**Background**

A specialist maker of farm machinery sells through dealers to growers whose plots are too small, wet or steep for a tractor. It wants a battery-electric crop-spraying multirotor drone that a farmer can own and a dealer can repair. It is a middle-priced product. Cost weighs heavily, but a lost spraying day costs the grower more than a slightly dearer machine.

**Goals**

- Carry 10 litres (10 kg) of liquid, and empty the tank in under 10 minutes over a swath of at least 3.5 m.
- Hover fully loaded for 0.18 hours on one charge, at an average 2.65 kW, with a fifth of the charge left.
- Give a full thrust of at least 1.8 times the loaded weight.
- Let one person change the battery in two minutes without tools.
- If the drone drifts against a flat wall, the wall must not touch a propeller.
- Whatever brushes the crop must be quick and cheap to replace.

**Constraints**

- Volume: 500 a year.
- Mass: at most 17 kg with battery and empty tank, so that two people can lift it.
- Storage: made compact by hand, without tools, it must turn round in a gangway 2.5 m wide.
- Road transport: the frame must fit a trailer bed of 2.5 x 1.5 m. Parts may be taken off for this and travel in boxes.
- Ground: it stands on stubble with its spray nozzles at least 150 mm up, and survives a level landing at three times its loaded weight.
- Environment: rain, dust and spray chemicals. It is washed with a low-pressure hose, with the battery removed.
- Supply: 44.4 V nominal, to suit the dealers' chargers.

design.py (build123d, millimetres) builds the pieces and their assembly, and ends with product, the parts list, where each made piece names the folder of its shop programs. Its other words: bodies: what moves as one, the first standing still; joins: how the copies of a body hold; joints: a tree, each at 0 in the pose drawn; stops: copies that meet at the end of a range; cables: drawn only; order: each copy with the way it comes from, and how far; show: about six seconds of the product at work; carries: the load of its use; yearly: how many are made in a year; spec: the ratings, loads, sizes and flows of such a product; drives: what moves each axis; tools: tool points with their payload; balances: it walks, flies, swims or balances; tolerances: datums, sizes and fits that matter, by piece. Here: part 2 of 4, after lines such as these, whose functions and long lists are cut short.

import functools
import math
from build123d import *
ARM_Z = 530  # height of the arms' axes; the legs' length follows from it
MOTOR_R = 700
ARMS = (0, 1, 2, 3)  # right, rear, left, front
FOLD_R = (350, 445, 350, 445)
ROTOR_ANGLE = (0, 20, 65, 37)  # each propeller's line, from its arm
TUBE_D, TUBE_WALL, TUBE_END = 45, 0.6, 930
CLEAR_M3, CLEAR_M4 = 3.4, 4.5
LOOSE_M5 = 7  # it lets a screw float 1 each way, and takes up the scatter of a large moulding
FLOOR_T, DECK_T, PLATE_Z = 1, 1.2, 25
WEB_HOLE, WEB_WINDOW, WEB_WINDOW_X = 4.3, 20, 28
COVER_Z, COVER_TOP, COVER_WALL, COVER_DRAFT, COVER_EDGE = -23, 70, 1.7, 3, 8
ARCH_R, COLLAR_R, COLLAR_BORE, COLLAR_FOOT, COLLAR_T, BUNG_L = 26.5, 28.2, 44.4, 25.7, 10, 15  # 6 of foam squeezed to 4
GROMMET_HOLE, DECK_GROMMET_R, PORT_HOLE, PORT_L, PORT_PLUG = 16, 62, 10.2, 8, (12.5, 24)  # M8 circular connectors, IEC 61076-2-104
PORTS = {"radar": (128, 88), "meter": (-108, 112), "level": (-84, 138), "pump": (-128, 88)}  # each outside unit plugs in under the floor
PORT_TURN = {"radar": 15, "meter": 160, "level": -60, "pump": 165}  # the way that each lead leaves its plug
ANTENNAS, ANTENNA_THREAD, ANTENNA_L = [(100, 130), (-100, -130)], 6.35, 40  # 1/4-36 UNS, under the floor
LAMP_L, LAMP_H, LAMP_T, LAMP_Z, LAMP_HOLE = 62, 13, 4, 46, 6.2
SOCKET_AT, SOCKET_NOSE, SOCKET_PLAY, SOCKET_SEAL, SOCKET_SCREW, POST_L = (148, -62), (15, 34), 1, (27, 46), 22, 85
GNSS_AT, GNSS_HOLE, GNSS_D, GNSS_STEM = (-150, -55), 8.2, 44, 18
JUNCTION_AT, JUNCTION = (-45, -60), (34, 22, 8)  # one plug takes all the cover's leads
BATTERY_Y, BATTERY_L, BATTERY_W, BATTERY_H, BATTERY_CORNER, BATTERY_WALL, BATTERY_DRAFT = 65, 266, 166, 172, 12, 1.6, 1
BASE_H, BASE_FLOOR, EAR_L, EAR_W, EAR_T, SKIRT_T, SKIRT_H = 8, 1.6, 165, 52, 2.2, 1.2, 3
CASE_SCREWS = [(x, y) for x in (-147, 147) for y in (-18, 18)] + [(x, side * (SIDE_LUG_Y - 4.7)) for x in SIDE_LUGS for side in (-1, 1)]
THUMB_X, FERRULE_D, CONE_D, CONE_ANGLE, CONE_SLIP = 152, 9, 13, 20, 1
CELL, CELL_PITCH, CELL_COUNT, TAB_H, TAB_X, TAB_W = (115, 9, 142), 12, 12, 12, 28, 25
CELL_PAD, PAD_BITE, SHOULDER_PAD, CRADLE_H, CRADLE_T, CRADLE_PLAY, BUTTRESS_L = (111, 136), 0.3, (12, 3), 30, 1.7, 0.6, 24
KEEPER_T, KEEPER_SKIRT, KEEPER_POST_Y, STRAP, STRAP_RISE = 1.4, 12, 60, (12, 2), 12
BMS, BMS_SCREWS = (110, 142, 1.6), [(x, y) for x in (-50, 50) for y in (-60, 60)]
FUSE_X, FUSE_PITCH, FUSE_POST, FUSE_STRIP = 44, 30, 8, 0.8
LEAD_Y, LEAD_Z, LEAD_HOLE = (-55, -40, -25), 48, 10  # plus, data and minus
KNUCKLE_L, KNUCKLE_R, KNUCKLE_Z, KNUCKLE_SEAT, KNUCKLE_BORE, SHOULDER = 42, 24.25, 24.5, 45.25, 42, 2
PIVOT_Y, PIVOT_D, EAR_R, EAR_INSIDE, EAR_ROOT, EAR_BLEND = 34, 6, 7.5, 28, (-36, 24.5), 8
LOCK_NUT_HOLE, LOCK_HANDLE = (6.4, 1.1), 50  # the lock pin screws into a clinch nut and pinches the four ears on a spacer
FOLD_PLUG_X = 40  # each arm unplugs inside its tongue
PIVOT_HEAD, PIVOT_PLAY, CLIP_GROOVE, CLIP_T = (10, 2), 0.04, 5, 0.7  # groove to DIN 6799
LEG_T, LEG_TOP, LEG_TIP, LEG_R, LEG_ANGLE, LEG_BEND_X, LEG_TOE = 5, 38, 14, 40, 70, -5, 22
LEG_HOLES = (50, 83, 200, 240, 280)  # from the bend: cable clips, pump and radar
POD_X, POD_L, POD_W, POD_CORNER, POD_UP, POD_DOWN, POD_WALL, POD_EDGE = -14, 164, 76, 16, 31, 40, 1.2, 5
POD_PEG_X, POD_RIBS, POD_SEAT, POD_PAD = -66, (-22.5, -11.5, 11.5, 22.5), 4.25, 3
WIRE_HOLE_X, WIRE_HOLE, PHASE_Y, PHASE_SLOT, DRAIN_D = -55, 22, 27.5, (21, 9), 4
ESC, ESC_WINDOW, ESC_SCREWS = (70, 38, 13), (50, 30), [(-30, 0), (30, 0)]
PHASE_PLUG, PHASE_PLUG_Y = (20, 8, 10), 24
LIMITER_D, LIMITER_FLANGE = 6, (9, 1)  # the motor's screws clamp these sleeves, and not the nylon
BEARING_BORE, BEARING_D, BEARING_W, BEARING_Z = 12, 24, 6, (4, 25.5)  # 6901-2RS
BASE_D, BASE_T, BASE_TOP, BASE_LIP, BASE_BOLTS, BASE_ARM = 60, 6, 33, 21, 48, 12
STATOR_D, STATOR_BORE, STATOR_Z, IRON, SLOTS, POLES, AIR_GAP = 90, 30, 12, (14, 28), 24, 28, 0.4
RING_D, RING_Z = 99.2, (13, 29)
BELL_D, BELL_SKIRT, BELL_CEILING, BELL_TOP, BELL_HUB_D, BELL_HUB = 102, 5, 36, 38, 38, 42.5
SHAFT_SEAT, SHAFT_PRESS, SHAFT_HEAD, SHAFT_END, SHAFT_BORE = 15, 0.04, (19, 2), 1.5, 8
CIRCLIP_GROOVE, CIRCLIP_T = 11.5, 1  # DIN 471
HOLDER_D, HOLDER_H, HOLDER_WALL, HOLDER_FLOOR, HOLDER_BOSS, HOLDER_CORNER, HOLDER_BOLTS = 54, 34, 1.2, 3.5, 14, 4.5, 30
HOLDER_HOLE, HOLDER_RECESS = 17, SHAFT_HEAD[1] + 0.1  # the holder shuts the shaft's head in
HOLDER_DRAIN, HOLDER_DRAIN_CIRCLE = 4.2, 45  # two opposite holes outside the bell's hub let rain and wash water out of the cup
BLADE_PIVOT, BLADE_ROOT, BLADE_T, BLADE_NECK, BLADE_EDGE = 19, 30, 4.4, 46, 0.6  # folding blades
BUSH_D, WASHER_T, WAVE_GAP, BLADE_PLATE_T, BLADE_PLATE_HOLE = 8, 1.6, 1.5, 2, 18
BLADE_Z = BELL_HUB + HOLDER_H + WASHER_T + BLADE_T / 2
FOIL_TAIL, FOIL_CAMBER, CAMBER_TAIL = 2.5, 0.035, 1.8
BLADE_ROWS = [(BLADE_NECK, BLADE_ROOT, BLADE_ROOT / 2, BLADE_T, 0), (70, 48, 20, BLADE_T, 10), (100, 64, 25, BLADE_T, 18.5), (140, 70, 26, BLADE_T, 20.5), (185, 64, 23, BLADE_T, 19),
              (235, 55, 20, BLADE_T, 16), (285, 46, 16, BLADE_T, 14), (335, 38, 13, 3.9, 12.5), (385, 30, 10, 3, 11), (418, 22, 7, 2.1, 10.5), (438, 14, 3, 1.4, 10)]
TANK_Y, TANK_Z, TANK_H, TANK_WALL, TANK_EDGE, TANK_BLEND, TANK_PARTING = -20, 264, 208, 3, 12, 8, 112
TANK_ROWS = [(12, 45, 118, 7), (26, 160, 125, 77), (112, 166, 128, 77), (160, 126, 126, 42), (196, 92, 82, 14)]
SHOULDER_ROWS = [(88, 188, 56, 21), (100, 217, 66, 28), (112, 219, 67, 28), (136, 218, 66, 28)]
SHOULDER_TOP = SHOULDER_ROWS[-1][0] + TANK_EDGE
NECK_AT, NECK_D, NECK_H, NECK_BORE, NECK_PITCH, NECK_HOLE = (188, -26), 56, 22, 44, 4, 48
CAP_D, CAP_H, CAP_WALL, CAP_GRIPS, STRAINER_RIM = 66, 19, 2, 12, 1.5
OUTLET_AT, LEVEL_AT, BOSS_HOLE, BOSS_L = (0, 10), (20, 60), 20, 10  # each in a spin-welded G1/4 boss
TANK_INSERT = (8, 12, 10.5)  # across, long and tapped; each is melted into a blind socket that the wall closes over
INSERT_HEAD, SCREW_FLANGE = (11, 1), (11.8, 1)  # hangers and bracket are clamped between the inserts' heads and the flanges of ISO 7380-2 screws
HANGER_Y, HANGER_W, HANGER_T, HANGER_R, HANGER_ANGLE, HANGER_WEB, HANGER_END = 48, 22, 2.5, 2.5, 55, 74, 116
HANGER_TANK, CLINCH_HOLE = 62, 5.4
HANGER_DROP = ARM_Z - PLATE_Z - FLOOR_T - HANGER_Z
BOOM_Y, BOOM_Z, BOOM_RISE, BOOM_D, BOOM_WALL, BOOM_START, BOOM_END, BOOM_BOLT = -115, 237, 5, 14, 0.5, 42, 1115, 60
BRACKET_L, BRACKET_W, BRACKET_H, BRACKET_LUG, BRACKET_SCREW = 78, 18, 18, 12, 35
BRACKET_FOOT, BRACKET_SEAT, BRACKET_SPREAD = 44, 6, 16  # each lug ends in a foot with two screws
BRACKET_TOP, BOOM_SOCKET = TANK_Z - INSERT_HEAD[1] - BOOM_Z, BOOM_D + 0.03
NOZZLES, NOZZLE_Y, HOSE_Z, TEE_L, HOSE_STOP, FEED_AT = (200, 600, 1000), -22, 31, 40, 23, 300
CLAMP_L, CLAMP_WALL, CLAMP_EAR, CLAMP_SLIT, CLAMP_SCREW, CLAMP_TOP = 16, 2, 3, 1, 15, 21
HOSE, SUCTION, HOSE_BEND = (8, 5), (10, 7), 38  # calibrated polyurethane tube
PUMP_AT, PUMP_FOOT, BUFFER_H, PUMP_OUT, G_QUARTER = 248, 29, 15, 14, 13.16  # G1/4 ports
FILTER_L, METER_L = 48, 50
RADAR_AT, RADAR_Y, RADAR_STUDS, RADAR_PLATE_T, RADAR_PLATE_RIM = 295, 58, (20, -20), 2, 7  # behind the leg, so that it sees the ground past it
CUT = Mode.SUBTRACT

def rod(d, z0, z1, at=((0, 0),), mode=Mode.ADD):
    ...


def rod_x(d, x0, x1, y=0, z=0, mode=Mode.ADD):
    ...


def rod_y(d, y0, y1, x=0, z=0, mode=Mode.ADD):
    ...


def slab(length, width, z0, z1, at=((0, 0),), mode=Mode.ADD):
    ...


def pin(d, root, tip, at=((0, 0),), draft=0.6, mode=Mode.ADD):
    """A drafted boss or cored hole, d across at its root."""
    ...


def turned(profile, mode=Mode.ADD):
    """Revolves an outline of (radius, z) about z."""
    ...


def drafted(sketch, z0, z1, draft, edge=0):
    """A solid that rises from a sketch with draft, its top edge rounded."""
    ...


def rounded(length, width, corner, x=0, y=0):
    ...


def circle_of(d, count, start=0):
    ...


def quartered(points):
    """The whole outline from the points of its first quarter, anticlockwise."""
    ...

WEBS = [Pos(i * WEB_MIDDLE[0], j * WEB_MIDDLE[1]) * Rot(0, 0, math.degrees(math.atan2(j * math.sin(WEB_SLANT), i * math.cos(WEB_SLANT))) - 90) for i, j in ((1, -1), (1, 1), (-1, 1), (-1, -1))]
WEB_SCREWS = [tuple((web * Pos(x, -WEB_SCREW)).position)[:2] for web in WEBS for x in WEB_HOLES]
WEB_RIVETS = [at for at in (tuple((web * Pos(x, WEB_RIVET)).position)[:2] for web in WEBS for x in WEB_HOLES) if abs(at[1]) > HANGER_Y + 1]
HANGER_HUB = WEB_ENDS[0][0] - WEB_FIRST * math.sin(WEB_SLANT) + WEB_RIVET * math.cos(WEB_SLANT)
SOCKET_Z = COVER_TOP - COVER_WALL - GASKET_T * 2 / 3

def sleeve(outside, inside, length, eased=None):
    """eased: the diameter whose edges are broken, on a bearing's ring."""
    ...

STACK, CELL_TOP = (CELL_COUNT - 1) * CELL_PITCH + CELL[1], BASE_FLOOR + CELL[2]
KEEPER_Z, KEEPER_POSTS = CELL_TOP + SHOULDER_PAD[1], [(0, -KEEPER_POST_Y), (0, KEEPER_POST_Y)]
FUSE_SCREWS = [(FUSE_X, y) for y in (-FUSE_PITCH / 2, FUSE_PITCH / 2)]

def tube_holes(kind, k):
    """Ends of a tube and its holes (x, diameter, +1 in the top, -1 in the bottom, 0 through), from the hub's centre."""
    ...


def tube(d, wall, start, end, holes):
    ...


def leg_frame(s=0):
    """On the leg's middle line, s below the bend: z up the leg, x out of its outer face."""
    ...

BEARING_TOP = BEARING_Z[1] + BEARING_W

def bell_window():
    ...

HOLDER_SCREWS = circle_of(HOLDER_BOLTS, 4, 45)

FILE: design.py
BELL_OUTSIDE = [(BELL_HUB_D / 2 - 0.5, BELL_HUB), (BELL_HUB_D / 2, BELL_HUB - 0.5), (BELL_HUB_D / 2, BELL_TOP), (BELL_D / 2 - 1.5, BELL_TOP), (BELL_D / 2, BELL_TOP - 1.5)]
BELL_INSIDE = [(RING_D / 2 + 0.35, BELL_SKIRT), (RING_D / 2 + 0.05, BELL_SKIRT + 0.3), (RING_D / 2 + 0.05, RING_Z[1]), (RING_D / 2 - 0.6, RING_Z[1]), (RING_D / 2 - 0.6, BELL_CEILING),
               (SHAFT_SEAT / 2, BELL_CEILING), (SHAFT_SEAT / 2, BELL_HUB)]


def make_motor_bell():
    with BuildPart() as p:
        turned(BELL_OUTSIDE + [(BELL_D / 2, BELL_SKIRT)] + BELL_INSIDE)
        extrude(Pos(0, 0, BELL_CEILING) * bell_window(), BELL_TOP - BELL_CEILING, mode=CUT)
        rod(3, BELL_CEILING, BELL_HUB, HOLDER_SCREWS, CUT)
    return p.part


SHAFT_TOP = BELL_HUB + SHAFT_HEAD[1]
SHAFT_OUTSIDE = [(BEARING_BORE / 2 - 0.4, SHAFT_END), (BEARING_BORE / 2 + 0.004, SHAFT_END + 0.4), (BEARING_BORE / 2 + 0.004, BEARING_TOP),  # k5 journal
                 ((SHAFT_SEAT + SHAFT_PRESS) / 2 - 0.3, BEARING_TOP), ((SHAFT_SEAT + SHAFT_PRESS) / 2, BEARING_TOP + 0.6), ((SHAFT_SEAT + SHAFT_PRESS) / 2, BELL_HUB),
                 (SHAFT_HEAD[0] / 2 - 0.02, BELL_HUB), (SHAFT_HEAD[0] / 2 - 0.02, SHAFT_TOP - 0.3), (SHAFT_HEAD[0] / 2 - 0.32, SHAFT_TOP)]
SHAFT_DEPTH = 36


def make_motor_shaft():
    with BuildPart() as p:
        turned([(0, SHAFT_END)] + SHAFT_OUTSIDE + [(0, SHAFT_TOP)])
        low = BEARING_Z[0] - CIRCLIP_T - 0.1
        turned([(CIRCLIP_GROOVE / 2, low), (BEARING_BORE, low), (BEARING_BORE, BEARING_Z[0]), (CIRCLIP_GROOVE / 2, BEARING_Z[0])], CUT)
        rod(SHAFT_BORE, SHAFT_END, SHAFT_END + SHAFT_DEPTH, mode=CUT)
    return p.part


SPACER = (BEARING_D - 0.1, BASE_LIP, BEARING_Z[1] - BEARING_Z[0] - BEARING_W)
BUSH = (BUSH_D - 0.05, 5.1, BLADE_T + 2 * WASHER_T + WAVE_GAP)  # the screw clamps the bush; a wave spring presses on the blade
PIVOTS = [(BLADE_PIVOT, 0), (-BLADE_PIVOT, 0)]
PIVOT_THREAD, PIVOT_DRILLED = 12, 26
HOLDER_DRAINS = circle_of(HOLDER_DRAIN_CIRCLE, 2, 90)


def make_bearing_spacer():
    return sleeve(*SPACER)


def make_blade_bush():
    return sleeve(*BUSH)


def holder_pocket():
    with BuildSketch() as s:
        Circle(HOLDER_D / 2 - HOLDER_WALL)
        with Locations(*PIVOTS):
            Circle(HOLDER_BOSS / 2, mode=CUT)
        fillet([v for v in s.vertices() if abs(v.Y) > 0.1], HOLDER_CORNER)
    return s.sketch


def make_blade_holder():
    with BuildPart() as p:
        rod(HOLDER_D, 0, HOLDER_H)
        chamfer(p.edges().filter_by(GeomType.CIRCLE), 0.4)
        extrude(Pos(0, 0, HOLDER_FLOOR) * holder_pocket(), HOLDER_H, mode=CUT)
        rod(SHAFT_HEAD[0], 0, HOLDER_RECESS, mode=CUT)
        rod(HOLDER_HOLE, 0, HOLDER_FLOOR, mode=CUT)
        rod(CLEAR_M3, 0, HOLDER_FLOOR, HOLDER_SCREWS, CUT)
        rod(HOLDER_DRAIN, 0, HOLDER_FLOOR, HOLDER_DRAINS, CUT)
        rod(4.2, HOLDER_H - PIVOT_DRILLED, HOLDER_H, PIVOTS, CUT)
        rod(5, HOLDER_H - PIVOT_THREAD, HOLDER_H, PIVOTS, CUT)
    return p.part


def make_blade_plate():
    with BuildPart() as p:
        rod(HOLDER_D, 0, BLADE_PLATE_T)
        rod(BLADE_PLATE_HOLE, 0, BLADE_PLATE_T, mode=CUT)
        rod(5.2, 0, BLADE_PLATE_T, PIVOTS, CUT)
    return p.part


def blade_line(row, hand, side):
    """Points from leading to trailing edge on the upper (1) or lower (-1) face of a section, or on its camber line (0)."""
    x, chord, lead, thick, pitch = row
    foil = min((x - BLADE_NECK) / 50, 1)  # the square neck blends into the aerofoil
    hump = lambda u, nose, tail: (u / nose) ** nose * ((1 - u) / tail) ** tail * (nose + tail) ** (nose + tail)  # 1 at its highest
    points = []
    for u in (0, 0.04, 0.12, 0.25, 0.4, 0.55, 0.7, 0.85, 1):
        half = ((1 - foil) * thick + foil * (BLADE_EDGE + (thick - BLADE_EDGE) * hump(u, 0.5, FOIL_TAIL))) / 2
        y = lead - u * chord
        points.append(Vector(x, hand * y, y * math.tan(math.radians(pitch)) + foil * FOIL_CAMBER * chord * hump(u, 1, CAMBER_TAIL) + side * half))
    return points


def blade_curve(points):
    return Edge.make_spline(points, parameters=[0, 0.1, 0.21, 0.34, 0.48, 0.61, 0.74, 0.87, 1])


def blade(hand):
    sections = []
    for row in BLADE_ROWS:
        upper, lower = blade_line(row, hand, 1), blade_line(row, hand, -1)
        sections.append(Face(Wire([blade_curve(upper), Edge.make_line(upper[-1], lower[-1]), blade_curve(lower), Edge.make_line(lower[0], upper[0])])))
    with BuildPart() as p:
        loft(sections)
        slab(BLADE_NECK, BLADE_ROOT, -BLADE_T / 2, BLADE_T / 2, [(BLADE_NECK / 2, 0)])
        rod(BLADE_ROOT, -BLADE_T / 2, BLADE_T / 2)
        rod(BUSH_D + 0.2, -BLADE_T, BLADE_T, mode=CUT)
    return p.part


def make_anticlockwise_blade():
    return blade(1)


def make_clockwise_blade():
    return blade(-1)


# ================================================================ tank and boom
TANK_TOP_NUTS = [(x, y - TANK_Y) for y in (-HANGER_Y, HANGER_Y) for x in (-HANGER_TANK, HANGER_TANK)]
BRACKET_SCREWS = [(x, y) for x in (-BRACKET_SCREW, BRACKET_SCREW) for y in (-BRACKET_SPREAD, BRACKET_SPREAD)]
TANK_FLOOR_NUTS = [(x, y + BOOM_Y - TANK_Y) for x, y in BRACKET_SCREWS]
TANK_SEATS = [Pos(x, y, TANK_H) for x, y in TANK_TOP_NUTS] + [Pos(x, y, 0) * Rot(180, 0, 0) for x, y in TANK_FLOOR_NUTS]  # z out of the wall


@functools.cache
def tank_body(inset):
    with BuildPart() as p:
        for rows in (TANK_ROWS, SHOULDER_ROWS):
            with BuildPart(mode=Mode.PRIVATE) as hull:
                ConvexPolyhedron([(x, y, z) for z, a, b, c in rows for x, y in quartered([(a, b - c * 4 / 7), (a - c, b)])])
                offset(amount=TANK_EDGE - inset, kind=Kind.ARC)
            add(hull.part)
        fillet(p.edges(Select.NEW), TANK_BLEND + inset)
    return p.part


@functools.cache
def tank_moulding(inset):
    """The tank's outside, or its room; the wall follows round each insert."""
    with BuildPart() as seat:
        rod(TANK_INSERT[0] + 2 * inset, -TANK_INSERT[1] - 1 - inset, 0)
        if inset:
            fillet(seat.edges().sort_by(Axis.Z)[0], inset)
    with BuildPart() as p:
        add(tank_body(inset))
        add([place * seat.part for place in TANK_SEATS], mode=CUT)
    return p.part


def make_tank():
    with BuildPart() as p:
        add(tank_moulding(0))
        add(tank_moulding(TANK_WALL), mode=CUT)
        rod(NECK_HOLE, SHOULDER_TOP - 5, SHOULDER_TOP, [NECK_AT], CUT)
        rod(BOSS_HOLE, 0, 5, [OUTLET_AT, LEVEL_AT], CUT)
    return p.part


def hanger_line():
    """Corners of the hanger's middle line (x, z); its web's underside is z = 0."""
    top = HANGER_DROP - HANGER_T / 2
    knee = HANGER_WEB + (top - HANGER_T / 2) / math.tan(math.radians(HANGER_ANGLE))
    half = [(HANGER_WEB, HANGER_T / 2), (knee, top), (HANGER_END, top)]
    return [(-x, z) for x, z in half[::-1]] + half


def make_tank_hanger():
    line = hanger_line()
    with BuildPart() as p:
        with BuildLine(Plane.XZ) as path:
            FilletPolyline(*line, radius=HANGER_R + HANGER_T / 2)
        with BuildSketch(Plane((line[0][0], 0, line[0][1]), x_dir=(0, 1, 0), z_dir=(1, 0, 0))):
            Rectangle(HANGER_W, HANGER_T)
        sweep(path=path.line)
        rod(LOOSE_M5, 0, HANGER_T, [(-HANGER_TANK, 0), (HANGER_TANK, 0)], CUT)
        rod(CLINCH_HOLE, HANGER_DROP - HANGER_T, HANGER_DROP, [(-HANGER_HUB, 0), (HANGER_HUB, 0)], CUT)
    return p.part


def boom_frame(side, s=0):
    """On a boom half, s from the middle; x stays towards the right."""
    return Rot(0, -side * BOOM_RISE, 0) * Pos(side * s, 0, 0)


def bracket_outline():
    """A shallow V under two lugs, (x, z)."""
    rise = math.radians(BOOM_RISE)
    along = lambda s, h: (s * math.cos(rise) - h * math.sin(rise), s * math.sin(rise) + h * math.cos(rise))
    h = BRACKET_H / 2
    inner, outer = BRACKET_SCREW - BRACKET_LUG / 2, BRACKET_SCREW + BRACKET_LUG / 2
    half = [(inner, inner * math.tan(rise) - h / math.cos(rise)), along(BRACKET_L, -h), along(BRACKET_L, h),
            (outer, outer * math.tan(rise) + h / math.cos(rise)), (outer, BRACKET_TOP), (inner, BRACKET_TOP), (inner, h)]
    with BuildSketch() as s:
        Polygon(*half, *[(-x, z) for x, z in half[::-1]], align=None)
        fillet([v for v in s.vertices() if min(abs(v.Y - half[i][1]) for i in (3, 6)) < 0.01], 6)
    return s.sketch


def make_boom_bracket():
    with BuildPart() as p:
        extrude(Plane.XZ * bracket_outline(), BRACKET_W / 2, both=True)
        slab(BRACKET_LUG, BRACKET_FOOT, BRACKET_TOP - BRACKET_SEAT, BRACKET_TOP, [(-BRACKET_SCREW, 0), (BRACKET_SCREW, 0)])
        for side in (-1, 1):
            with Locations(boom_frame(side, (BOOM_START + BRACKET_L + 1) / 2)):
                Cylinder(BOOM_SOCKET / 2, BRACKET_L + 1 - BOOM_START, rotation=(0, 90, 0), mode=CUT)
            with Locations(boom_frame(side, BOOM_BOLT)):
                Cylinder(CLEAR_M3 / 2, BRACKET_W, rotation=(90, 0, 0), mode=CUT)
        rod(LOOSE_M5, 0, BRACKET_TOP, BRACKET_SCREWS, CUT)
    return p.part


def make_boom_tube():
    return tube(BOOM_D, BOOM_WALL, *tube_holes("boom", 0))


def clamp_section():
    """The extruded profile, a ring with a lug, (y, z)."""
    with BuildSketch() as s:
        Circle(BOOM_D / 2 + CLAMP_WALL)
        Rectangle(2 * CLAMP_EAR + CLAMP_SLIT, CLAMP_TOP, align=(Align.CENTER, Align.MIN))
        fillet(s.vertices().filter_by(lambda v: v.Y > 1), 1)
        Circle(BOOM_D / 2, mode=CUT)
    return s.sketch


def make_nozzle_clamp():
    with BuildPart() as p:
        extrude(Plane.YZ * clamp_section(), CLAMP_L / 2, both=True)
        slab(CLAMP_L, CLAMP_SLIT, 0, CLAMP_TOP, mode=CUT)
        rod_y(CLEAR_M4, -BOOM_D, BOOM_D, 0, CLAMP_SCREW, CUT)
    return p.part


# ================================================================ standard parts
def socket_screw(d, length, button=False):
    """ISO 4762, or ISO 7380 with a button head."""
    head, high, key = ({3: (5.7, 1.65, 2), 4: (7.6, 2.2, 2.5), 5: (9.5, 2.75, 3)} if button else {3: (5.5, 3, 2.5), 4: (7, 4, 3), 5: (8.5, 5, 4)})[d]
    crown = [(head / 2, 0.15 * high), (0.42 * head, 0.55 * high), (0.26 * head, high)] if button else [(head / 2, 0.9 * high), (0.45 * head, high)]
    with BuildPart() as p:
        turned([(0, -length), (0.38 * d, -length), (d / 2, 0.12 * d - length), (d / 2, 0), (head / 2, 0), *crown, (0, high)])
        with BuildSketch(Plane.XY.offset(high)):
            RegularPolygon(key / 2, 6, major_radius=False)
        extrude(amount=-0.55 * high, mode=CUT)
    return p.part


def flanged_screw(length):
    """ISO 7380-2, M5."""
    with BuildPart() as p:
        add(socket_screw(5, length, True))
        rod(SCREW_FLANGE[0], 0, SCREW_FLANGE[1])
    return p.part


def nut(d, flats, high, collar=0):
    with BuildPart() as p:
        with BuildSketch():
            RegularPolygon(flats / 2, 6, major_radius=False)
        extrude(amount=high)
        if collar:
            rod(0.9 * flats, high, high + collar)
        rod(d, 0, high + collar, mode=CUT)
    return p.part


def tapping_screw(length):
    with BuildPart() as p:
        turned([(0, -length), (0.3, -length), (1.45, 2.3 - length), (1.45, 0), (2.75, 0), (2.75, 1.4), (1.8, 2.4), (0, 2.4)])
        slab(3, 0.6, 1.2, 2.4, mode=CUT)
        slab(0.6, 3, 1.2, 2.4, mode=CUT)
    return p.part


FERRULE_H, THUMB_L = 5, 14


def make_thumb_screw():
    """The turning part of a captive panel screw; z = 0 is the panel's face."""
    with BuildPart() as p:
        turned([(0, -THUMB_L), (2, -THUMB_L), (2.5, 0.5 - THUMB_L), (2.5, FERRULE_H), (6.8, FERRULE_H), (6.8, 2), (7.5, 2), (8, 2.5), (8, 12.5), (7.5, 13), (0, 13)])
        rod(1, 2, 13, circle_of(16.3, 20), CUT)
    return p.part


def make_screw_ferrule():
    """Its knurled shank is pressed into the panel; the screw floats in its bore, and the spring and the catch that keep it there are left out."""
    r = LOOSE_M5 / 2
    with BuildPart() as p:
        turned([(r, -EAR_T + 0.2), (FERRULE_D / 2, -EAR_T + 0.2), (FERRULE_D / 2, 0), (5.7, 0), (5.7, FERRULE_H), (r, FERRULE_H)])
    return p.part


def make_battery_strap():
    """Along y, in the groove between the middle ribs."""
    width, thick = STRAP
    end, foot = KEEPER_POST_Y + 7, KEEPER_POST_Y - 7
    with BuildPart() as p:
        with BuildSketch(Plane.YZ):
            with BuildLine():
                for z in (0, thick):
                    Line((-end, z), (-foot, z))
                    ThreePointArc((-foot, z), (0, STRAP_RISE + z), (foot, z))
                    Line((foot, z), (end, z))
                for y in (-end, end):
                    Line((y, 0), (y, thick))
            make_face()
        extrude(amount=width / 2, both=True)
        rod(3.2, 0, thick, KEEPER_POSTS, CUT)
    return p.part


def insert(d, length):
    with BuildPart() as p:
        rod(d + 1, -length, 0)
        rod(d, -length, 0, mode=CUT)
    return p.part


def clinch_nut(d, hole, body, high):
    with BuildPart() as p:
        turned([(d / 2, -0.9), (hole / 2, -0.9), (hole / 2, 0), (body / 2, 0), (body / 2, high), (d / 2, high)])
    return p.part


def make_tank_insert():
    """Closed at its end; its knurl and grooves are left out."""
    across, long, tapped = TANK_INSERT
    with BuildPart() as p:
        rod(across, -long, 0)
        rod(INSERT_HEAD[0], 0, INSERT_HEAD[1])
        rod(5, -tapped - 0.5, INSERT_HEAD[1], mode=CUT)
    return p.part


def make_motor_limiter():
    with BuildPart() as p:
        rod(LIMITER_D, 0, POD_PAD)
        rod(LIMITER_FLANGE[0], -LIMITER_FLANGE[1], 0)
        rod(4.3, -LIMITER_FLANGE[1], POD_PAD, mode=CUT)
    return p.part


def make_socket_post():
    with BuildPart() as p:
        add(nut(3, 5.5, POST_L))
        rod(3, 10, POST_L + 5)
    return p.part


def blind_rivet(grip):
    """As set, with the stump of its mandrel."""
    with BuildPart() as p:
        turned([(0, 0.5), (1.2, 0.5), (1.2, 1.7), (2.7, 1.4), (4.2, 0.6), (4.2, 0), (2, 0), (2, -grip), (2.5, -grip), (2.9, -grip - 1.6), (2.1, -grip - 4), (1.6, -grip - 5.4), (0, -grip - 5.6)])
    return p.part


def make_wave_spring():
    """Three turns, crest to crest; drawn as the ring that it fills when fitted."""
    return sleeve(14, 8.4, WAVE_GAP)


def make_e_clip():
    with BuildPart() as p:
        rod(11, 0, CLIP_T)
        rod(CLIP_GROOVE, 0, CLIP_T, mode=CUT)
        slab(6, 4.2, 0, CLIP_T, [(3, 0)], CUT)
    return p.part


def make_circlip():
    with BuildPart() as p:
        rod(CIRCLIP_GROOVE + 2.9, 0, CIRCLIP_T, [(0, 0.36)])
        rod(3.6, 0, CIRCLIP_T, [(-3.4, -6.3), (3.4, -6.3)])
        rod(CIRCLIP_GROOVE, 0, CIRCLIP_T, mode=CUT)
        slab(3.3, 10, 0, CIRCLIP_T, [(0, -6)], CUT)
        rod(1.7, 0, CIRCLIP_T, [(-3.4, -6.5), (3.4, -6.5)], CUT)
    return p.part


LOCK_SHANK, LOCK_THREAD, LOCK_OUT = 2 * KNUCKLE_Z - LOCK_NUT_HOLE[1] - 0.4, 6, 69 * 360  # at its pitch, 69 turns are the 55 mm that lift it clear


def make_lock_pin():
    """Its collar bears on the fork's upper ear, and its shank stops short of the nut."""
    r, tip = PIVOT_D / 2 - 0.01, -LOCK_SHANK - LOCK_THREAD
    with BuildPart() as p:
        turned([(0, tip), (1.9, tip), (2.5, tip + 0.6), (2.5, -LOCK_SHANK), (r - 0.3, -LOCK_SHANK), (r, 0.3 - LOCK_SHANK), (r, 0), (6, 0), (6, 2), (5, 2), (5, 6), (0, 6)])
        add(drafted(rounded(LOCK_HANDLE, 11, 5.4), 6, 19, 0, 4))
    return p.part


def grommet(hole, bore, flange, lip, panel):
    with BuildPart() as p:
        turned([(bore / 2, 2), (flange / 2 - 0.6, 2), (flange / 2, 1.4), (flange / 2, 0), (hole / 2, 0), (hole / 2, -panel), (lip / 2, -panel), (lip / 2, -panel - 0.6),
                (hole / 2 - 0.2, -panel - 2), (bore / 2, -panel - 2)])
    return p.part


def make_wire_grommet():
    """Bent to the underside of the arm's tube."""
    r = TUBE_D / 2
    with BuildPart() as p:
        for d, outside, inside in ((WIRE_HOLE + 5, r + 1.5, r), (WIRE_HOLE, r + 1.5, r - TUBE_WALL - 1), (WIRE_HOLE + 0.8, r - TUBE_WALL, r - TUBE_WALL - 1)):
            with BuildPart(mode=Mode.PRIVATE) as ring:
                rod_x(2 * outside, -r, r)
                rod_x(2 * inside, -r, r, mode=CUT)
                rod(d, -TUBE_D, 0, mode=Mode.INTERSECT)
            add(ring.part)
        rod(WIRE_HOLE - 4, -TUBE_D, 0, mode=CUT)
    return p.part


def make_port_socket():
    """Fitted from inside; z = 0 is its sealing ring's seat, and the plug comes from +z."""
    with BuildPart() as p:
        turned([(0, -10), (4.5, -10), (4.5, -3), (6.5, -3), (6.5, 0), (5, 0), (5, PORT_L - 0.4), (4.6, PORT_L), (4, PORT_L), (4, PORT_L - 7), (0, PORT_L - 7)])
    return p.part


def make_port_plug():
    """On the socket's face, its lead towards +x; the ring that screws it in is drawn in one with it."""
    high, reach = PORT_PLUG
    with BuildPart() as p:
        turned([(0, -6.5), (3.6, -6.5), (4, -6.1), (4, 0), (5, 0), (5, 4.5), (6.2, 4.5), (6.2, high + 4), (4, high + 6.2), (0, high + 6.2)])
        rod_x(10.5, 0, reach, 0, high)
    return p.part


def make_antenna():
    r = ANTENNA_THREAD / 2
    with BuildPart() as p:
        turned([(0, -ANTENNA_L), (2.5, -ANTENNA_L), (3.8, 2 - ANTENNA_L), (4.5, -8), (5.5, -7), (5.5, 0), (r, 0), (r, 7), (0, 7)])
    return p.part


ARM_WIRES = (("red", 3.5, 3.8, -2), ("black", 3.5, -3.8, -2), ("white", 2, 0, 4))  # colour, diameter and place in the bundle


def make_stub_bung():
    """Drawn as it sits, squeezed from 60 across; the slits that let the wires in are left out."""
    with BuildPart() as p:
        rod_x(TUBE_D - 2 * TUBE_WALL + 0.4, 0, BUNG_L)
        for _, d, y, z in ARM_WIRES:
            rod_x(d, 0, BUNG_L, y, z, CUT)
    return p.part


def make_arm_bung():
    """It carries the fold's socket, and polyurethane sealant bonds it in the tube against the plug's push and pull; drawn as it sits."""
    with BuildPart() as p:
        rod_x(TUBE_D - 2 * TUBE_WALL + 0.4, 0, BUNG_L)
        slab(BUNG_L, 15.2, -3.9, 3.9, [(BUNG_L / 2, 0)], CUT)
    return p.part


def foam_pad(length, width, height):
    """Drawn as it sits, squeezed by a quarter."""
    with BuildPart() as p:
        slab(length, width, 0, height)
    return p.part


def make_battery_pad():
    """Its flat face lies on the last cell; drawn as it sits, squeezed to the case's drafted wall."""
    (length, height), foot = CELL_PAD, BATTERY_W / 2 - BATTERY_WALL - STACK / 2 + PAD_BITE
    with BuildPart() as p:
        with BuildSketch(Plane.YZ):
            Polygon((0, 0), (foot, 0), (foot - height * math.tan(math.radians(BATTERY_DRAFT)), height), (0, height), align=None)
        extrude(amount=length / 2, both=True)
    return p.part


def make_membrane_vent():
    with BuildPart() as p:
        rod(12, 0, 0.3)
    return p.part


def make_cable_clip():
    """The cable runs along y, 10 from the screw."""
    with BuildPart() as p:
        slab(15, 10, 0, 2.4, [(-2.5, 0)])
        rod_y(6.4, -5, 5, -10, 3.2)
        rod_y(4, -5, 5, -10, 3.2, CUT)
        rod(4.4, 0, 2.4, mode=CUT)
    return p.part


def tube_plug(bore, head, high):
    """Soft, with a domed head; its shank is squeezed by the tube."""
    r = bore / 2 + 0.2
    with BuildPart() as p:
        turned([(0, -14), (r - 1, -14), (r, -12), (r, 0), (head / 2, 0), (head / 2, 0.3 * high), (0.4 * head, 0.7 * high), (0.2 * head, 0.93 * high), (0, high)])
    return p.part


def make_buffer():
    with BuildPart() as p:
        rod(15, 0, BUFFER_H)
        rod(4, -10, BUFFER_H + 10)
    return p.part


# ================================================================ bought units
def make_stator():
    r = STATOR_D / 2
    with BuildPart() as p:
        rod(STATOR_BORE + 5, STATOR_Z, IRON[1])
        with Locations((0, 0, sum(IRON) / 2)), PolarLocations(24, 4, 45):
            Box(14, 5, 8)  # spokes
        turned([(29, IRON[0]), (33, IRON[0]), (33, IRON[1]), (29, IRON[1])])
        with Locations((0, 0, sum(IRON) / 2)):
            with PolarLocations(r - 7.5, SLOTS):
                Box(11, 7.4, IRON[1] - IRON[0] + 7)  # coils
            with PolarLocations(r - 1.2, SLOTS):
                Box(2, 9.4, IRON[1] - IRON[0])  # tooth tips
        rod(STATOR_BORE, 0, BASE_TOP, mode=CUT)
    return p.part


def make_magnet_ring():
    inside = STATOR_D / 2 + AIR_GAP
    with BuildPart() as p:
        turned([(inside + 2, RING_Z[0]), (RING_D / 2, RING_Z[0]), (RING_D / 2, RING_Z[1]), (inside + 2, RING_Z[1])])
        with Locations((0, 0, sum(IRON) / 2)), PolarLocations(inside + 1.2, POLES):
            Box(2.4, 8, IRON[1] - IRON[0])
    return p.part


def make_motor_driver():
    with BuildPart() as p:
        add(drafted(rounded(ESC[0], ESC[1], 4), 0, ESC[2], 0, 1.5))
        slab(ESC_WINDOW[0] - 6, 1.6, -4, 0, [(0, y) for y in (-12, -8, -4, 0, 4, 8, 12)])
        rod(3, 0, 8, ESC_SCREWS, CUT)
        slab(PHASE_PLUG[0] + 2, PHASE_PLUG[1] + 4, 0, ESC[2], [(0, PHASE_PLUG_Y - 1)])  # the motor's socket
        slab(PHASE_PLUG[0] - 3, PHASE_PLUG[1] - 2, ESC[2] - 7, ESC[2], [(0, PHASE_PLUG_Y)], CUT)
    return p.part


def keyed_plug(length, width, height):
    """z = 0 is its socket's face."""
    with BuildPart() as p:
        slab(length, width, 0, height)
        chamfer(p.edges().filter_by(Axis.Z).sort_by(Axis.X)[-1], 1.2)  # key
        slab(length - 2.96, width - 2, -6, 0)
    return p.part


COVER_PLUG = (24, 7, 7)


def make_cover_junction():
    """It hangs under the roof, its socket at z = 0."""
    with BuildPart() as p:
        extrude(rounded(*JUNCTION[:2], 3), -JUNCTION[2])
        slab(COVER_PLUG[0] - 3, COVER_PLUG[1] - 2, -6.5, 0, mode=CUT)
    return p.part


def module(length, width, height):
    with BuildPart() as p:
        add(drafted(rounded(length, width, 4), 0, height, 0, 1.5))
        slab(length - 16, width - 14, height - 0.5, height, mode=CUT)
    return p.part

def make_gnss_receiver():
    r = GNSS_D / 2
    with BuildPart() as p:
        turned([(2, -9), (4, -9), (4, 0), (7, 0), (7, 3), (5, 4), (5, GNSS_STEM), (r - 2, GNSS_STEM), (r, GNSS_STEM + 2), (r, GNSS_STEM + 8), (r - 5, GNSS_STEM + 12), (0, GNSS_STEM + 13), (0, 0), (2, 0)])
    return p.part


def make_status_lamp():
    with BuildPart() as p:
        add(drafted(rounded(LAMP_L, LAMP_H, 5), 0, LAMP_T, 0, 2))
        rod(6, -4, 0)
    return p.part


def make_arming_button():
    with BuildPart() as p:
        turned([(0, -12), (4, -12), (4, 0), (6, 0), (6, 2), (3.5, 2), (3.5, 5), (0, 5.5)])
    return p.part


def make_battery_socket():
    """z = 0 is its flange's face, under the gasket."""
    flange = POST_L - PLATE_Z - SOCKET_Z
    with BuildPart() as p:
        extrude(rounded(SOCKET_SEAL[0], 2 * SOCKET_SCREW + 8, 4), flange)
        extrude(Pos(0, 0, -14) * rounded(*SOCKET_NOSE, 1), 22)
        slab(11, 30, -4, 8, mode=CUT)
        rod(3, flange, -0.5, [(0, -SOCKET_SCREW), (0, SOCKET_SCREW)], CUT)
    return p.part


def make_battery_plug():
    with BuildPart() as p:
        slab(11.04, 30, -4, 8)
        add(drafted(rounded(*SOCKET_NOSE, 3), 8, 26, 0, 1.5))
    return p.part


def make_arm_socket():
    """XT60 board socket, its mouth at x = 0, towards +x."""
    with BuildPart() as p:
        slab(16, 15.5, 0, 8.2, [(-8, 0)])
        slab(8, 13, 1.2, 7, [(-4, 0)], CUT)
    return p.part


def make_arm_plug():
    with BuildPart() as p:
        slab(8, 13.04, 1.2, 7, [(-4, 0)])
        slab(14, 15.5, 0.1, 8.2, [(7, 0)])
        chamfer(p.edges().filter_by(Axis.X).filter_by(lambda e: e.center().Y > 7.5), 2)  # key
    return p.part


def make_cell():
    with BuildPart() as p:
        slab(CELL[0], CELL[1], 0, CELL[2])
        fillet(p.edges().filter_by(Axis.Z), 2)
        slab(TAB_W, 1, CELL[2], CELL[2] + TAB_H, [(-TAB_X, 0), (TAB_X, 0)])  # each has a fold of slack
    return p.part


def make_battery_manager():
    with BuildPart() as p:
        extrude(rounded(BMS[0], BMS[1], 4), BMS[2])
        slab(10, 12, BMS[2], BMS[2] + 4, [(x, y) for x in (8, 24) for y in (-24, -8, 8, 24)])
        slab(30, 40, BMS[2], BMS[2] + 3, [(-25, 0)])
        rod(3.2, 0, BMS[2], BMS_SCREWS, CUT)
        rod(9, 0, BMS[2], KEEPER_POSTS, CUT)
        slab(10, 10, BMS[2], BMS[2] + FUSE_POST, FUSE_SCREWS)
        rod(5, BMS[2], BMS[2] + FUSE_POST, FUSE_SCREWS, CUT)
    return p.part


def make_main_fuse():
    with BuildPart() as p:
        slab(12, FUSE_PITCH + 11, 0, FUSE_STRIP)
        slab(12, 16, -3.5, 4.5)
        rod(5.3, 0, FUSE_STRIP, [(0, y) for _, y in FUSE_SCREWS], CUT)
    return p.part


def make_radar():
    """On its plate, z up the leg; it looks down through its lower end."""
    with BuildPart() as p:
        with BuildSketch(Plane.XZ):
            Polygon((0, 45), (0, -45), (26, -54), (26, 20), (14, 45), align=None)
        extrude(amount=22, both=True)
        fillet(p.edges(), 4)
        for z in RADAR_STUDS:
            rod_x(4, 0, 10, 0, z, CUT)
    return p.part


PUMP_STUDS = [PUMP_AT - s for s in LEG_HOLES[2:4]]


def make_pump_case():
    """z up the leg, its foot towards +x; G1/4 ports below and at -x."""
    with BuildPart() as p:
        add(drafted(rounded(50, 50, 10), 0, 42, 0))
        rod(46, 42, 104)
        fillet(p.edges().group_by(Axis.Z)[-1], 4)
        slab(12, 22, 0, 58, [(PUMP_FOOT - 6, 0)])
        rod_y(16, 0, 34, 0, PUMP_OUT)  # the bypass valve's cap
        rod(22, 60, 96, mode=CUT)
        rod(5, 30, 104, mode=CUT)
        rod(G_QUARTER, 0, 9, mode=CUT)
        rod(7, 0, PUMP_OUT + 3, mode=CUT)
        rod_x(6, -25, 0, 0, PUMP_OUT, CUT)
        rod_x(G_QUARTER, -25, -16, 0, PUMP_OUT, CUT)
        for z in PUMP_STUDS:
            rod_x(4, PUMP_FOOT - 12, PUMP_FOOT, 0, z, CUT)
    return p.part


def make_pump_rotor():
    with BuildPart() as p:
        rod(21, 60.1, 95.9)
        rod(4.94, 30.1, 103.5)
    return p.part


def make_line_filter():
    with BuildPart() as p:
        turned([(0, -FILTER_L), (13, -FILTER_L), (17, 4 - FILTER_L), (17, -12), (19, -12), (19, -3), (16, 0), (G_QUARTER / 2, 0), (G_QUARTER / 2, 7), (0, 7)])
        rod_x(17, -38, 0, 0, 13 - FILTER_L)
        rod(7, 8 - FILTER_L, 7, mode=CUT)
        rod_x(SUCTION[1], -38, 0, 0, 13 - FILTER_L, CUT)
        rod_x(SUCTION[0], -38, -21, 0, 13 - FILTER_L, CUT)
    return p.part


def make_flow_meter():
    with BuildPart() as p:
        turned([(2.5, -7), (G_QUARTER / 2, -7), (G_QUARTER / 2, 0), (9, 0), (9, 6), (13, 8), (13, 26), (7.5, 28), (7.5, METER_L), (HOSE[0] / 2, METER_L), (HOSE[0] / 2, METER_L - 17), (2.5, METER_L - 17)])
    return p.part


def make_tank_boss():
    """Spun into the tank's floor from outside, whatever the wall's thickness there."""
    r = BOSS_HOLE / 2
    with BuildPart() as p:
        turned([(G_QUARTER / 2, 2), (r - 0.6, 2), (r, 1.4), (r, 0), (r + 6, 0), (r + 6, -3), (r + 1.5, -3), (r + 1.5, -BOSS_L), (G_QUARTER / 2, -BOSS_L)])
    return p.part


def tank_fitting(inside):
    """The G1/4 spigot and hexagon of a fitting; z = 0 is its seal, on the boss."""
    turned([(0, inside), (G_QUARTER / 2 - 1.5, 10.5), (G_QUARTER / 2, 9), (G_QUARTER / 2, 0), (9.5, 0), (9.5, -2), (0, -2)])
    with BuildSketch(Plane.XY.offset(-2)) as s:
        RegularPolygon(9.5, 6, major_radius=False)
    extrude(s.sketch, -5)


def make_tank_outlet():
    """Its valve shuts when the hose is pulled out, and is drawn open."""
    with BuildPart() as p:
        tank_fitting(10.5)
        rod(18, -22, -7)
        rod(SUCTION[1], -22, 11, mode=CUT)
        rod(SUCTION[0], -22, -5, mode=CUT)
    return p.part


def make_level_switch():
    with BuildPart() as p:
        tank_fitting(BOSS_L + 10)
        rod(10, -12, -7)
    return p.part


def make_filler_neck():
    with BuildPart() as p:
        turned([(NECK_BORE / 2, -3), (NECK_HOLE / 2 - 0.6, -3), (NECK_HOLE / 2, -2), (NECK_HOLE / 2, 0), (30, 0), (30, 3), (NECK_D / 2, 3), (NECK_D / 2, NECK_H - 0.8),
                (NECK_D / 2 - 0.8, NECK_H), (NECK_BORE / 2, NECK_H)])
    return p.part


def make_tank_cap():
    with BuildPart() as p:
        pin(NECK_D + 2 * CAP_WALL + 1, 0, CAP_H, draft=1)
        fillet(p.edges().group_by(Axis.Z)[-1], 2)
        pin(4, 0, CAP_H - 4, circle_of(CAP_D - 5, CAP_GRIPS), 3)
        rod(NECK_D, 0, CAP_H - CAP_WALL, mode=CUT)
        rod(1.5, 0, CAP_H, mode=CUT)  # vent
    return p.part


def make_strainer():
    r = NECK_BORE / 2 - 0.5
    with BuildPart() as p:
        turned([(0, -46), (r - 4, -46), (r, 0), (NECK_D / 2 - 1, 0), (NECK_D / 2 - 1, STRAINER_RIM), (r - 1, STRAINER_RIM), (r - 5, -45), (0, -45)])
        rod(7, -46, -45, [(0, 0)] + circle_of(21, 6), CUT)  # the mesh
    return p.part


def push_in_run(y, z):
    """A straight run along x with a push-in socket at each end."""
    rod_x(13, -TEE_L, TEE_L, y, z)
    for x in (-TEE_L, TEE_L - 14):
        rod_x(16, x, x + 14, y, z)


def push_in_bores(y, z):
    rod_x(HOSE[1], -TEE_L, TEE_L, y, z, CUT)
    rod_x(HOSE[0], HOSE_STOP, TEE_L, y, z, CUT)
    rod_x(HOSE[0], -TEE_L, -HOSE_STOP, y, z, CUT)


def make_nozzle_body():
    face = -CLAMP_EAR - CLAMP_SLIT / 2
    with BuildPart() as p:
        rod(22, -20, HOSE_Z - 8, [(0, NOZZLE_Y)])
        rod(14, 0, HOSE_Z + 8, [(0, NOZZLE_Y)])
        push_in_run(NOZZLE_Y, HOSE_Z)
        rod_y(20, NOZZLE_Y - 24, NOZZLE_Y, 0, 6)  # anti-drip valve
        rod_y(10, NOZZLE_Y, face, 0, CLAMP_SCREW)
        push_in_bores(NOZZLE_Y, HOSE_Z)
        rod(4, -20, HOSE_Z, [(0, NOZZLE_Y)], CUT)
        rod_y(4, face - 11, face, 0, CLAMP_SCREW, CUT)
    return p.part


def make_nozzle_tip():
    with BuildPart() as p:
        turned([(2, 0), (13, 0), (14, -2), (14, -22), (8, -30), (6, -46), (1, -48), (1, -40), (2, -38)])
        slab(36, 4, -20, -3)
        rod(4, -22, 0, mode=CUT)
    return p.part


def make_feed_tee():
    with BuildPart() as p:
        push_in_run(0, 0)
        rod_y(15, 0, 30)
        push_in_bores(0, 0)
        rod_y(HOSE[1], 0, 30, mode=CUT)
        rod_y(HOSE[0], 13, 30, mode=CUT)
    return p.part


def make_blanking_plug():
    with BuildPart() as p:
        rod_x(HOSE[0], HOSE_STOP, TEE_L)
        rod_x(10, TEE_L, TEE_L + 8)
    return p.part


# ================================================================ places
HUB = Pos(0, 0, ARM_Z)
BATTERY = HUB * Pos(0, BATTERY_Y, COVER_TOP)
TANK = Pos(0, TANK_Y, TANK_Z)
BOOM = Pos(0, BOOM_Y, BOOM_Z)
X, Y, Z = Vector(1, 0, 0), Vector(0, 1, 0), Vector(0, 0, 1)
FLIP, ALONG = Rot(180, 0, 0), Rot(0, 90, 0)  # z down; z along x
DECK_TOP, FLOOR_UNDER, ROOF = PLATE_Z + DECK_T, -PLATE_Z - FLOOR_T, COVER_TOP - COVER_WALL
NOZZLE_PLACES = [(side, s) for side in (-1, 1) for s in NOZZLES]


def arm(k, x=0, y=0, z=0):
    return HUB * Rot(0, 0, 90 * k) * Pos(x, y, z)


def fold(k, x=0, y=0, z=0):
    return arm(k, FOLD_R[k] + x, y, z)


def leg(k, s):
    return fold(k) * leg_frame(s)


def pod(k, x=0, y=0, z=0):
    return arm(k, MOTOR_R + x, y, z)


def motor(k, z=0):
    return pod(k, z=POD_UP + z)


def rotor(k, x=0, y=0, z=0):
    return motor(k) * Rot(0, 0, ROTOR_ANGLE[k]) * Pos(x, y, z)


def blade_place(k, i):
    return rotor(k) * Rot(0, 0, 180 * i) * Pos(BLADE_PIVOT, 0, BLADE_Z)


def boom(side, s=0):
    return BOOM * boom_frame(side, s)


def point(place, x=0, y=0, z=0):
    return (place * Pos(x, y, z)).position


def way(place, x=0, y=0, z=0):
    return (point(place, x, y, z) - point(place)).normalized()


PUMP = leg(2, PUMP_AT) * Pos(-LEG_T / 2 - BUFFER_H - PUMP_FOOT, 0, 0)
METER = PUMP * Pos(-25, 0, PUMP_OUT) * Rot(0, -90, 0)
OUTLET, LEVEL, NECK = TANK * Pos(*OUTLET_AT, -BOSS_L), TANK * Pos(*LEVEL_AT, -BOSS_L), TANK * Pos(*NECK_AT, SHOULDER_TOP)
RADAR = leg(0, RADAR_AT) * Pos(-LEG_T / 2, RADAR_Y, 0)
FEED = boom(-1, FEED_AT) * Pos(0, NOZZLE_Y, HOSE_Z)
SOCKET, JUNCTION_FACE = HUB * Pos(*SOCKET_AT, SOCKET_Z), HUB * Pos(*JUNCTION_AT, ROOF - JUNCTION[2]) * FLIP
WINDOWS_USED = [HUB * WEBS[i] * Pos(-WEB_WINDOW_X, 0, 0) for i in (0, 2)]  # the main leads' and the pump's
PORT_SEATS = {lead: HUB * Pos(*at, -PLATE_Z) * FLIP * Rot(0, 0, PORT_TURN[lead]) for lead, at in PORTS.items()}
FOLD_PLUGS = [fold(k, FOLD_PLUG_X - 0.5, 0, -4.1) * Rot(0, 0, 180) for k in ARMS]
LEAD_GROMMETS = [BATTERY * Pos(BATTERY_L / 2 - (LEAD_Z - BASE_H) * math.tan(math.radians(BATTERY_DRAFT)), y, LEAD_Z) * Rot(0, 90 - BATTERY_DRAFT, 0) for y in LEAD_Y]
CLIPPED = {"radar": (0, LEG_HOLES[1], 1), "pump": (2, LEG_HOLES[1], -1), "meter": (2, LEG_HOLES[0], 1)}  # each lead's leg, hole and side
CLIPS = [leg(k, s) * Pos(-LEG_T / 2, 0, 0) * Rot(0, -90, 0) * Rot(0, 0, -90 * side) for k, s, side in CLIPPED.values()]
TUBE_MOUTH = [tube_holes("stub", k)[0] for k in ARMS]


def swept_hose(size, path):
    with BuildPart() as p:
        with BuildSketch(Plane(path @ 0, z_dir=path % 0)):
            Circle(size[0] / 2)
            Circle(size[1] / 2, mode=CUT)
        sweep(path=path)
    return p.part


def hose(size, start, leaving, end, arriving, *between):
    """A hose that stands 20 straight in the fitting at each end."""
    with BuildLine() as path:
        Line(start, start + leaving * 20)
        Spline(start + leaving * 20, *between, end - arriving * 20, tangents=(leaving, arriving))
        Line(end - arriving * 20, end)
    return swept_hose(size, path.wire())


def make_suction_hose():
    return hose(SUCTION, point(OUTLET, z=-5), Vector(0, 0, -1), point(PUMP, -21, 0, 13 - FILTER_L), way(PUMP, x=1), (-45, -10, 180), (-150, -8, 150), (-290, -2, 156))


def make_delivery_hose():
    """Out of the meter, up, and forward into the tee, in two open bends."""
    start, leaving, end = point(METER, z=METER_L - 17), way(METER, z=1), point(FEED, y=13)
    low, high = start + leaving * (end.X - start.X) / leaving.X, Vector(end.X, start.Y, end.Z)
    rise = (high - low).normalized()
    first, second = [HOSE_BEND * math.tan(math.radians(rise.get_angle(other)) / 2) for other in (leaving, end - high)]
    with BuildLine() as path:
        Line(start, low - leaving * first)
        TangentArc(low - leaving * first, low + rise * first, tangent=leaving)
        Line(low + rise * first, high - rise * second)
        TangentArc(high - rise * second, high - Y * second, tangent=rise)
        Line(high - Y * second, end)
    return swept_hose(HOSE, path.wire())


def make_middle_hose():
    ends = [boom(side, NOZZLES[0] - HOSE_STOP) for side in (-1, 1)]
    y = BOOM_Y + NOZZLE_Y
    return hose(HOSE, point(ends[0], 0, NOZZLE_Y, HOSE_Z), way(ends[0], x=1), point(ends[1], 0, NOZZLE_Y, HOSE_Z), way(ends[1], x=1),
                (-90, y, BOOM_Z + 22), (0, y, BOOM_Z + 14), (90, y, BOOM_Z + 22))


def straight_hose(span):
    with BuildPart() as p:
        rod_x(HOSE[0], HOSE_STOP - span / 2, span / 2 - HOSE_STOP)
        rod_x(HOSE[1], -span, span, mode=CUT)
    return p.part


def hose_place(side, start, end):
    return boom(side, (start + end) / 2) * Pos(0, NOZZLE_Y, HOSE_Z)


# ================================================================ lists for the product
BLACK, ANODISED, STAINLESS = "black plastic", "black anodised", "stainless steel"


def one(name, i=0):
    return f"{name}-{i + 1}"


def some(name, count, k=0):
    """The k-th set of so many copies."""
    return [one(name, k * count + i) for i in range(count)]


def paired(even, odd, k):
    """The copy on arm k, where the side arms and the fore-and-aft arms take different pieces."""
    return one((even, odd)[k % 2], k // 2)


def stub_of(k):
    return paired("Short stub", "Long stub", k)


def tube_of(k):
    return paired("Long arm tube", "Short arm tube", k)


def blades_of(k):
    return some(("Clockwise blade", "Anticlockwise blade")[k % 2], 2, k // 2)


def made(name, material, finish, **more):
    return {name: {"folder": name.lower().replace(" ", "_"), "material": material, "finish": finish, **more}}


def bought(name, what, material, finish, grams, **more):
    return {name: {"bought": what, "material": material, "finish": finish, "grams": grams, **more}}


def thread(d, pitch, start, end, male=False):
    return {"male": male, "d": d, "pitch": pitch, "from": start, "to": end}


def ear_faces(datum, *faces):
    """The milled faces of a hinge half, each by its height and its band about the datum."""
    on = lambda z: (-EAR_R, PIVOT_Y, z)
    return {"datums": [on(datum)], "features": [{"at": on(z), "place": band} for z, band in faces]}


def put(copies, side=None, travel=0, **more):
    step = {"put": [copies] if isinstance(copies, str) else copies, **more}
    return step if side is None else {**step, "from": side, "travel": travel}


def group(name, steps, side=None, travel=0):
    return [{"group": name, "steps": steps}, put("@" + name, side, travel)]


def motor_steps(k):
    """The shaft is pressed into the upper bearing while the bore is open, with a tube under its inner ring; the lower bearing follows on both rings at once, the base held by its feet."""
    rings = [[outer, inner] for outer, inner in zip(some("Bearing outer ring", 2, k), some("Bearing inner ring", 2, k))]
    return [put(one("Motor base", k)), put(rings[1], -Z, 40), put(one("Stator", k), Z, 35),
            *group(f"bell {k + 1}", [put(one("Motor bell", k)), put(one("Magnet ring", k), -Z, 35), put(one("Motor shaft", k), Z, 50)], Z, 45),
            put(one("Bearing spacer", k), -Z, 35), put(rings[0], -Z, 20), put(one("Shaft circlip", k), -Z, 12)]


def arm_steps(k):
    """The motor's plug passes the slot in the pod's top; the driver is plugged on, and the pod's bottom closes over it."""
    out = way(arm(k), x=1)
    top = [put(one("Pod top", k)), put(some("Pod insert", 4, k) + some("Motor limiter", 4, k), -Z, 45), *group(f"motor {k + 1}", motor_steps(k), Z, 20), put(some("Motor screw", 4, k), -Z, 45)]
    guard = [put(one("Guard rod", k)), put(one("Guard socket", k), -out, 70), put(one("Guard tip", k), out, 145), put(one("Rod plug", k), out, 25)]
    return [put(tube_of(k)), put(one("Wire grommet", k), -Z, 15), *group(f"bung {k + 1}", [put(one("Arm bung", k)), put(one("Fold socket", k), -out, 25)], -out, 65),
            *group(f"tongue {k + 1}", [put(one("Hinge tongue", k)), put(one("Ear spacer", k), way(arm(k), y=-1), 20)], -out, 60),
            put(some("Tongue rivet", 2, 2 * k), Z, 15), put(some("Tongue rivet", 2, 2 * k + 1), -Z, 15), put(one("Fold plug", k), -out, 60), *group(f"pod top {k + 1}", top, Z, 35),
            *group(f"driver {k + 1}", [put(one("Motor driver", k)), put(one("Phase plug", k), Z, 15)], -Z, 30), put(one("Pod bottom", k), -Z, 50), put(some("Driver screw", 2, k), -Z, 15),
            put(some("Pod screw", 4, k), -Z, 55), *group(f"guard {k + 1}", guard, out, 55), put(one("Guard bolt", k), Z, 70), put(one("Guard nut", k), -Z, 20)]


def boom_steps():
    steps = [put("Boom bracket-1")]
    hoses = {(-1, 1): ["Inner feed hose-1", "Feed tee-1", "Outer feed hose-1"], (-1, 2): ["Boom hose-1"], (1, 1): ["Boom hose-2"], (1, 2): ["Boom hose-3"]}
    for j, side in enumerate((-1, 1)):
        out = way(boom(side), x=side)
        steps += [put(one("Boom tube", j), out, 50), put(one("Boom bolt", j), -Y, 35), put(one("Boom nut", j), Y, 15)]
        for i, s in enumerate(NOZZLES):
            n, travel = 3 * j + i, BOOM_END - s + 20
            steps += [put(part, out, 30) for part in hoses.get((side, i), [])]
            steps += [put(one("Nozzle clamp", n), out, travel), put([one("Nozzle body", n), one("Nozzle tip", n)], path=[out * 25, -Y * 60]), put(one("Nozzle screw", n), Y, 20)]
        steps.append(put([one("Blanking plug", j), one("Boom plug", j)], out, 30))
    return steps


def hub_steps():
    steps = [put("Floor plate-1"), put(some("Board standoff", 4), -Z, 15), put(some("Cover nut", 8), -Z, 10), put(["Pump socket-1", *some("Sensor socket", 3), "Membrane vent-1"], Z, 20),
             put(some("Socket nut", 4), -Z, 15)]
    for i, web in enumerate(WEBS):
        grommets = [] if i % 2 else [put(one("Web grommet", i // 2), way(web, y=1), 20)]
        steps += group(f"web {i + 1}", [put(one("Hub web", i)), put(some("Web nut", 3, i), -Z, 10), *grommets], Z, 30)
    steps += [put(some("Web rivet", len(WEB_RIVETS)), -Z, 15), *group("board", [put("Power board-1"), put(some("Arm socket", 4), Z, 15)], Z, 100), put(some("Deck spacer", 4), Z, 10),
              put([one("Root saddle", 2 * k) for k in ARMS], Z, 100)]
    for k in ARMS:
        out = way(arm(k), x=1)
        fork = group(f"fork {k + 1}", [put(one("Hinge fork", k)), put(one("Lock nut", k), -Z, 10)], out, 60)
        steps += group(f"stub {k + 1}", [put(stub_of(k)), *fork, put(some("Crush sleeve", 2, k), Z, 60), put(one("Arm collar", k), -out, 95), put(one("Stub bung", k), -out, 25)], Z, 100)
        steps.append(put(one("Arm plug", k), path=[out * 12, Z * 100]))
    # The board's three small leads are plugged in before the deck goes on; the main leads' contacts pass the web's window, and are then pushed into the socket's housing
    socket = [put("Battery socket-1"), put(some("Socket post", 2), -Z, 20), put("Socket gasket-1", Z, 20)]
    return steps + [put([one("Root saddle", 2 * k + 1) for k in ARMS], Z, 100), put("Deck plate-1", Z, 60), put(some("Deck grommet", 4), Z, 50),
                    put(some("Hub bolt", 16) + some("Board screw", 4) + some("Web screw", len(WEB_SCREWS)), Z, 110), put(some("Hub nut", 16), -Z, 15),
                    *group("socket", socket, Z, 60), put(some("Post screw", 2), -Z, 15), put(some("Cover gasket", 4), Z, 60)]


def battery_steps():
    stack = [put("Battery pad-1")]
    for i in range(CELL_COUNT):
        stack += [put(one("Cell", i), Y, 20), put(one("Cell pad", i) if i < CELL_COUNT - 1 else "Battery pad-2", Y, 20)]
    case = [put("Battery case-1"), put(some("Lead grommet", len(LEAD_Y)), way(LEAD_GROMMETS[0], z=1), 12), put(some("Screw ferrule", 2), Z, 15)]
    return [put("Battery base-1"), *group("stack", stack, Z, 40), *group("holder", [put("Cell holder-1"), put(some("Shoulder pad", 2), -Z, 20)], Z, 30), put("Battery manager-1", Z, 25),
            put(some("Manager screw", len(BMS_SCREWS)) + ["Main fuse-1"], Z, 20), put(some("Fuse screw", 2), Z, 20), *group("case", case, Z, 180),
            put(some("Case screw", len(CASE_SCREWS)) + ["Battery strap-1"], Z, 20), put(some("Strap screw", 2), Z, 20)]
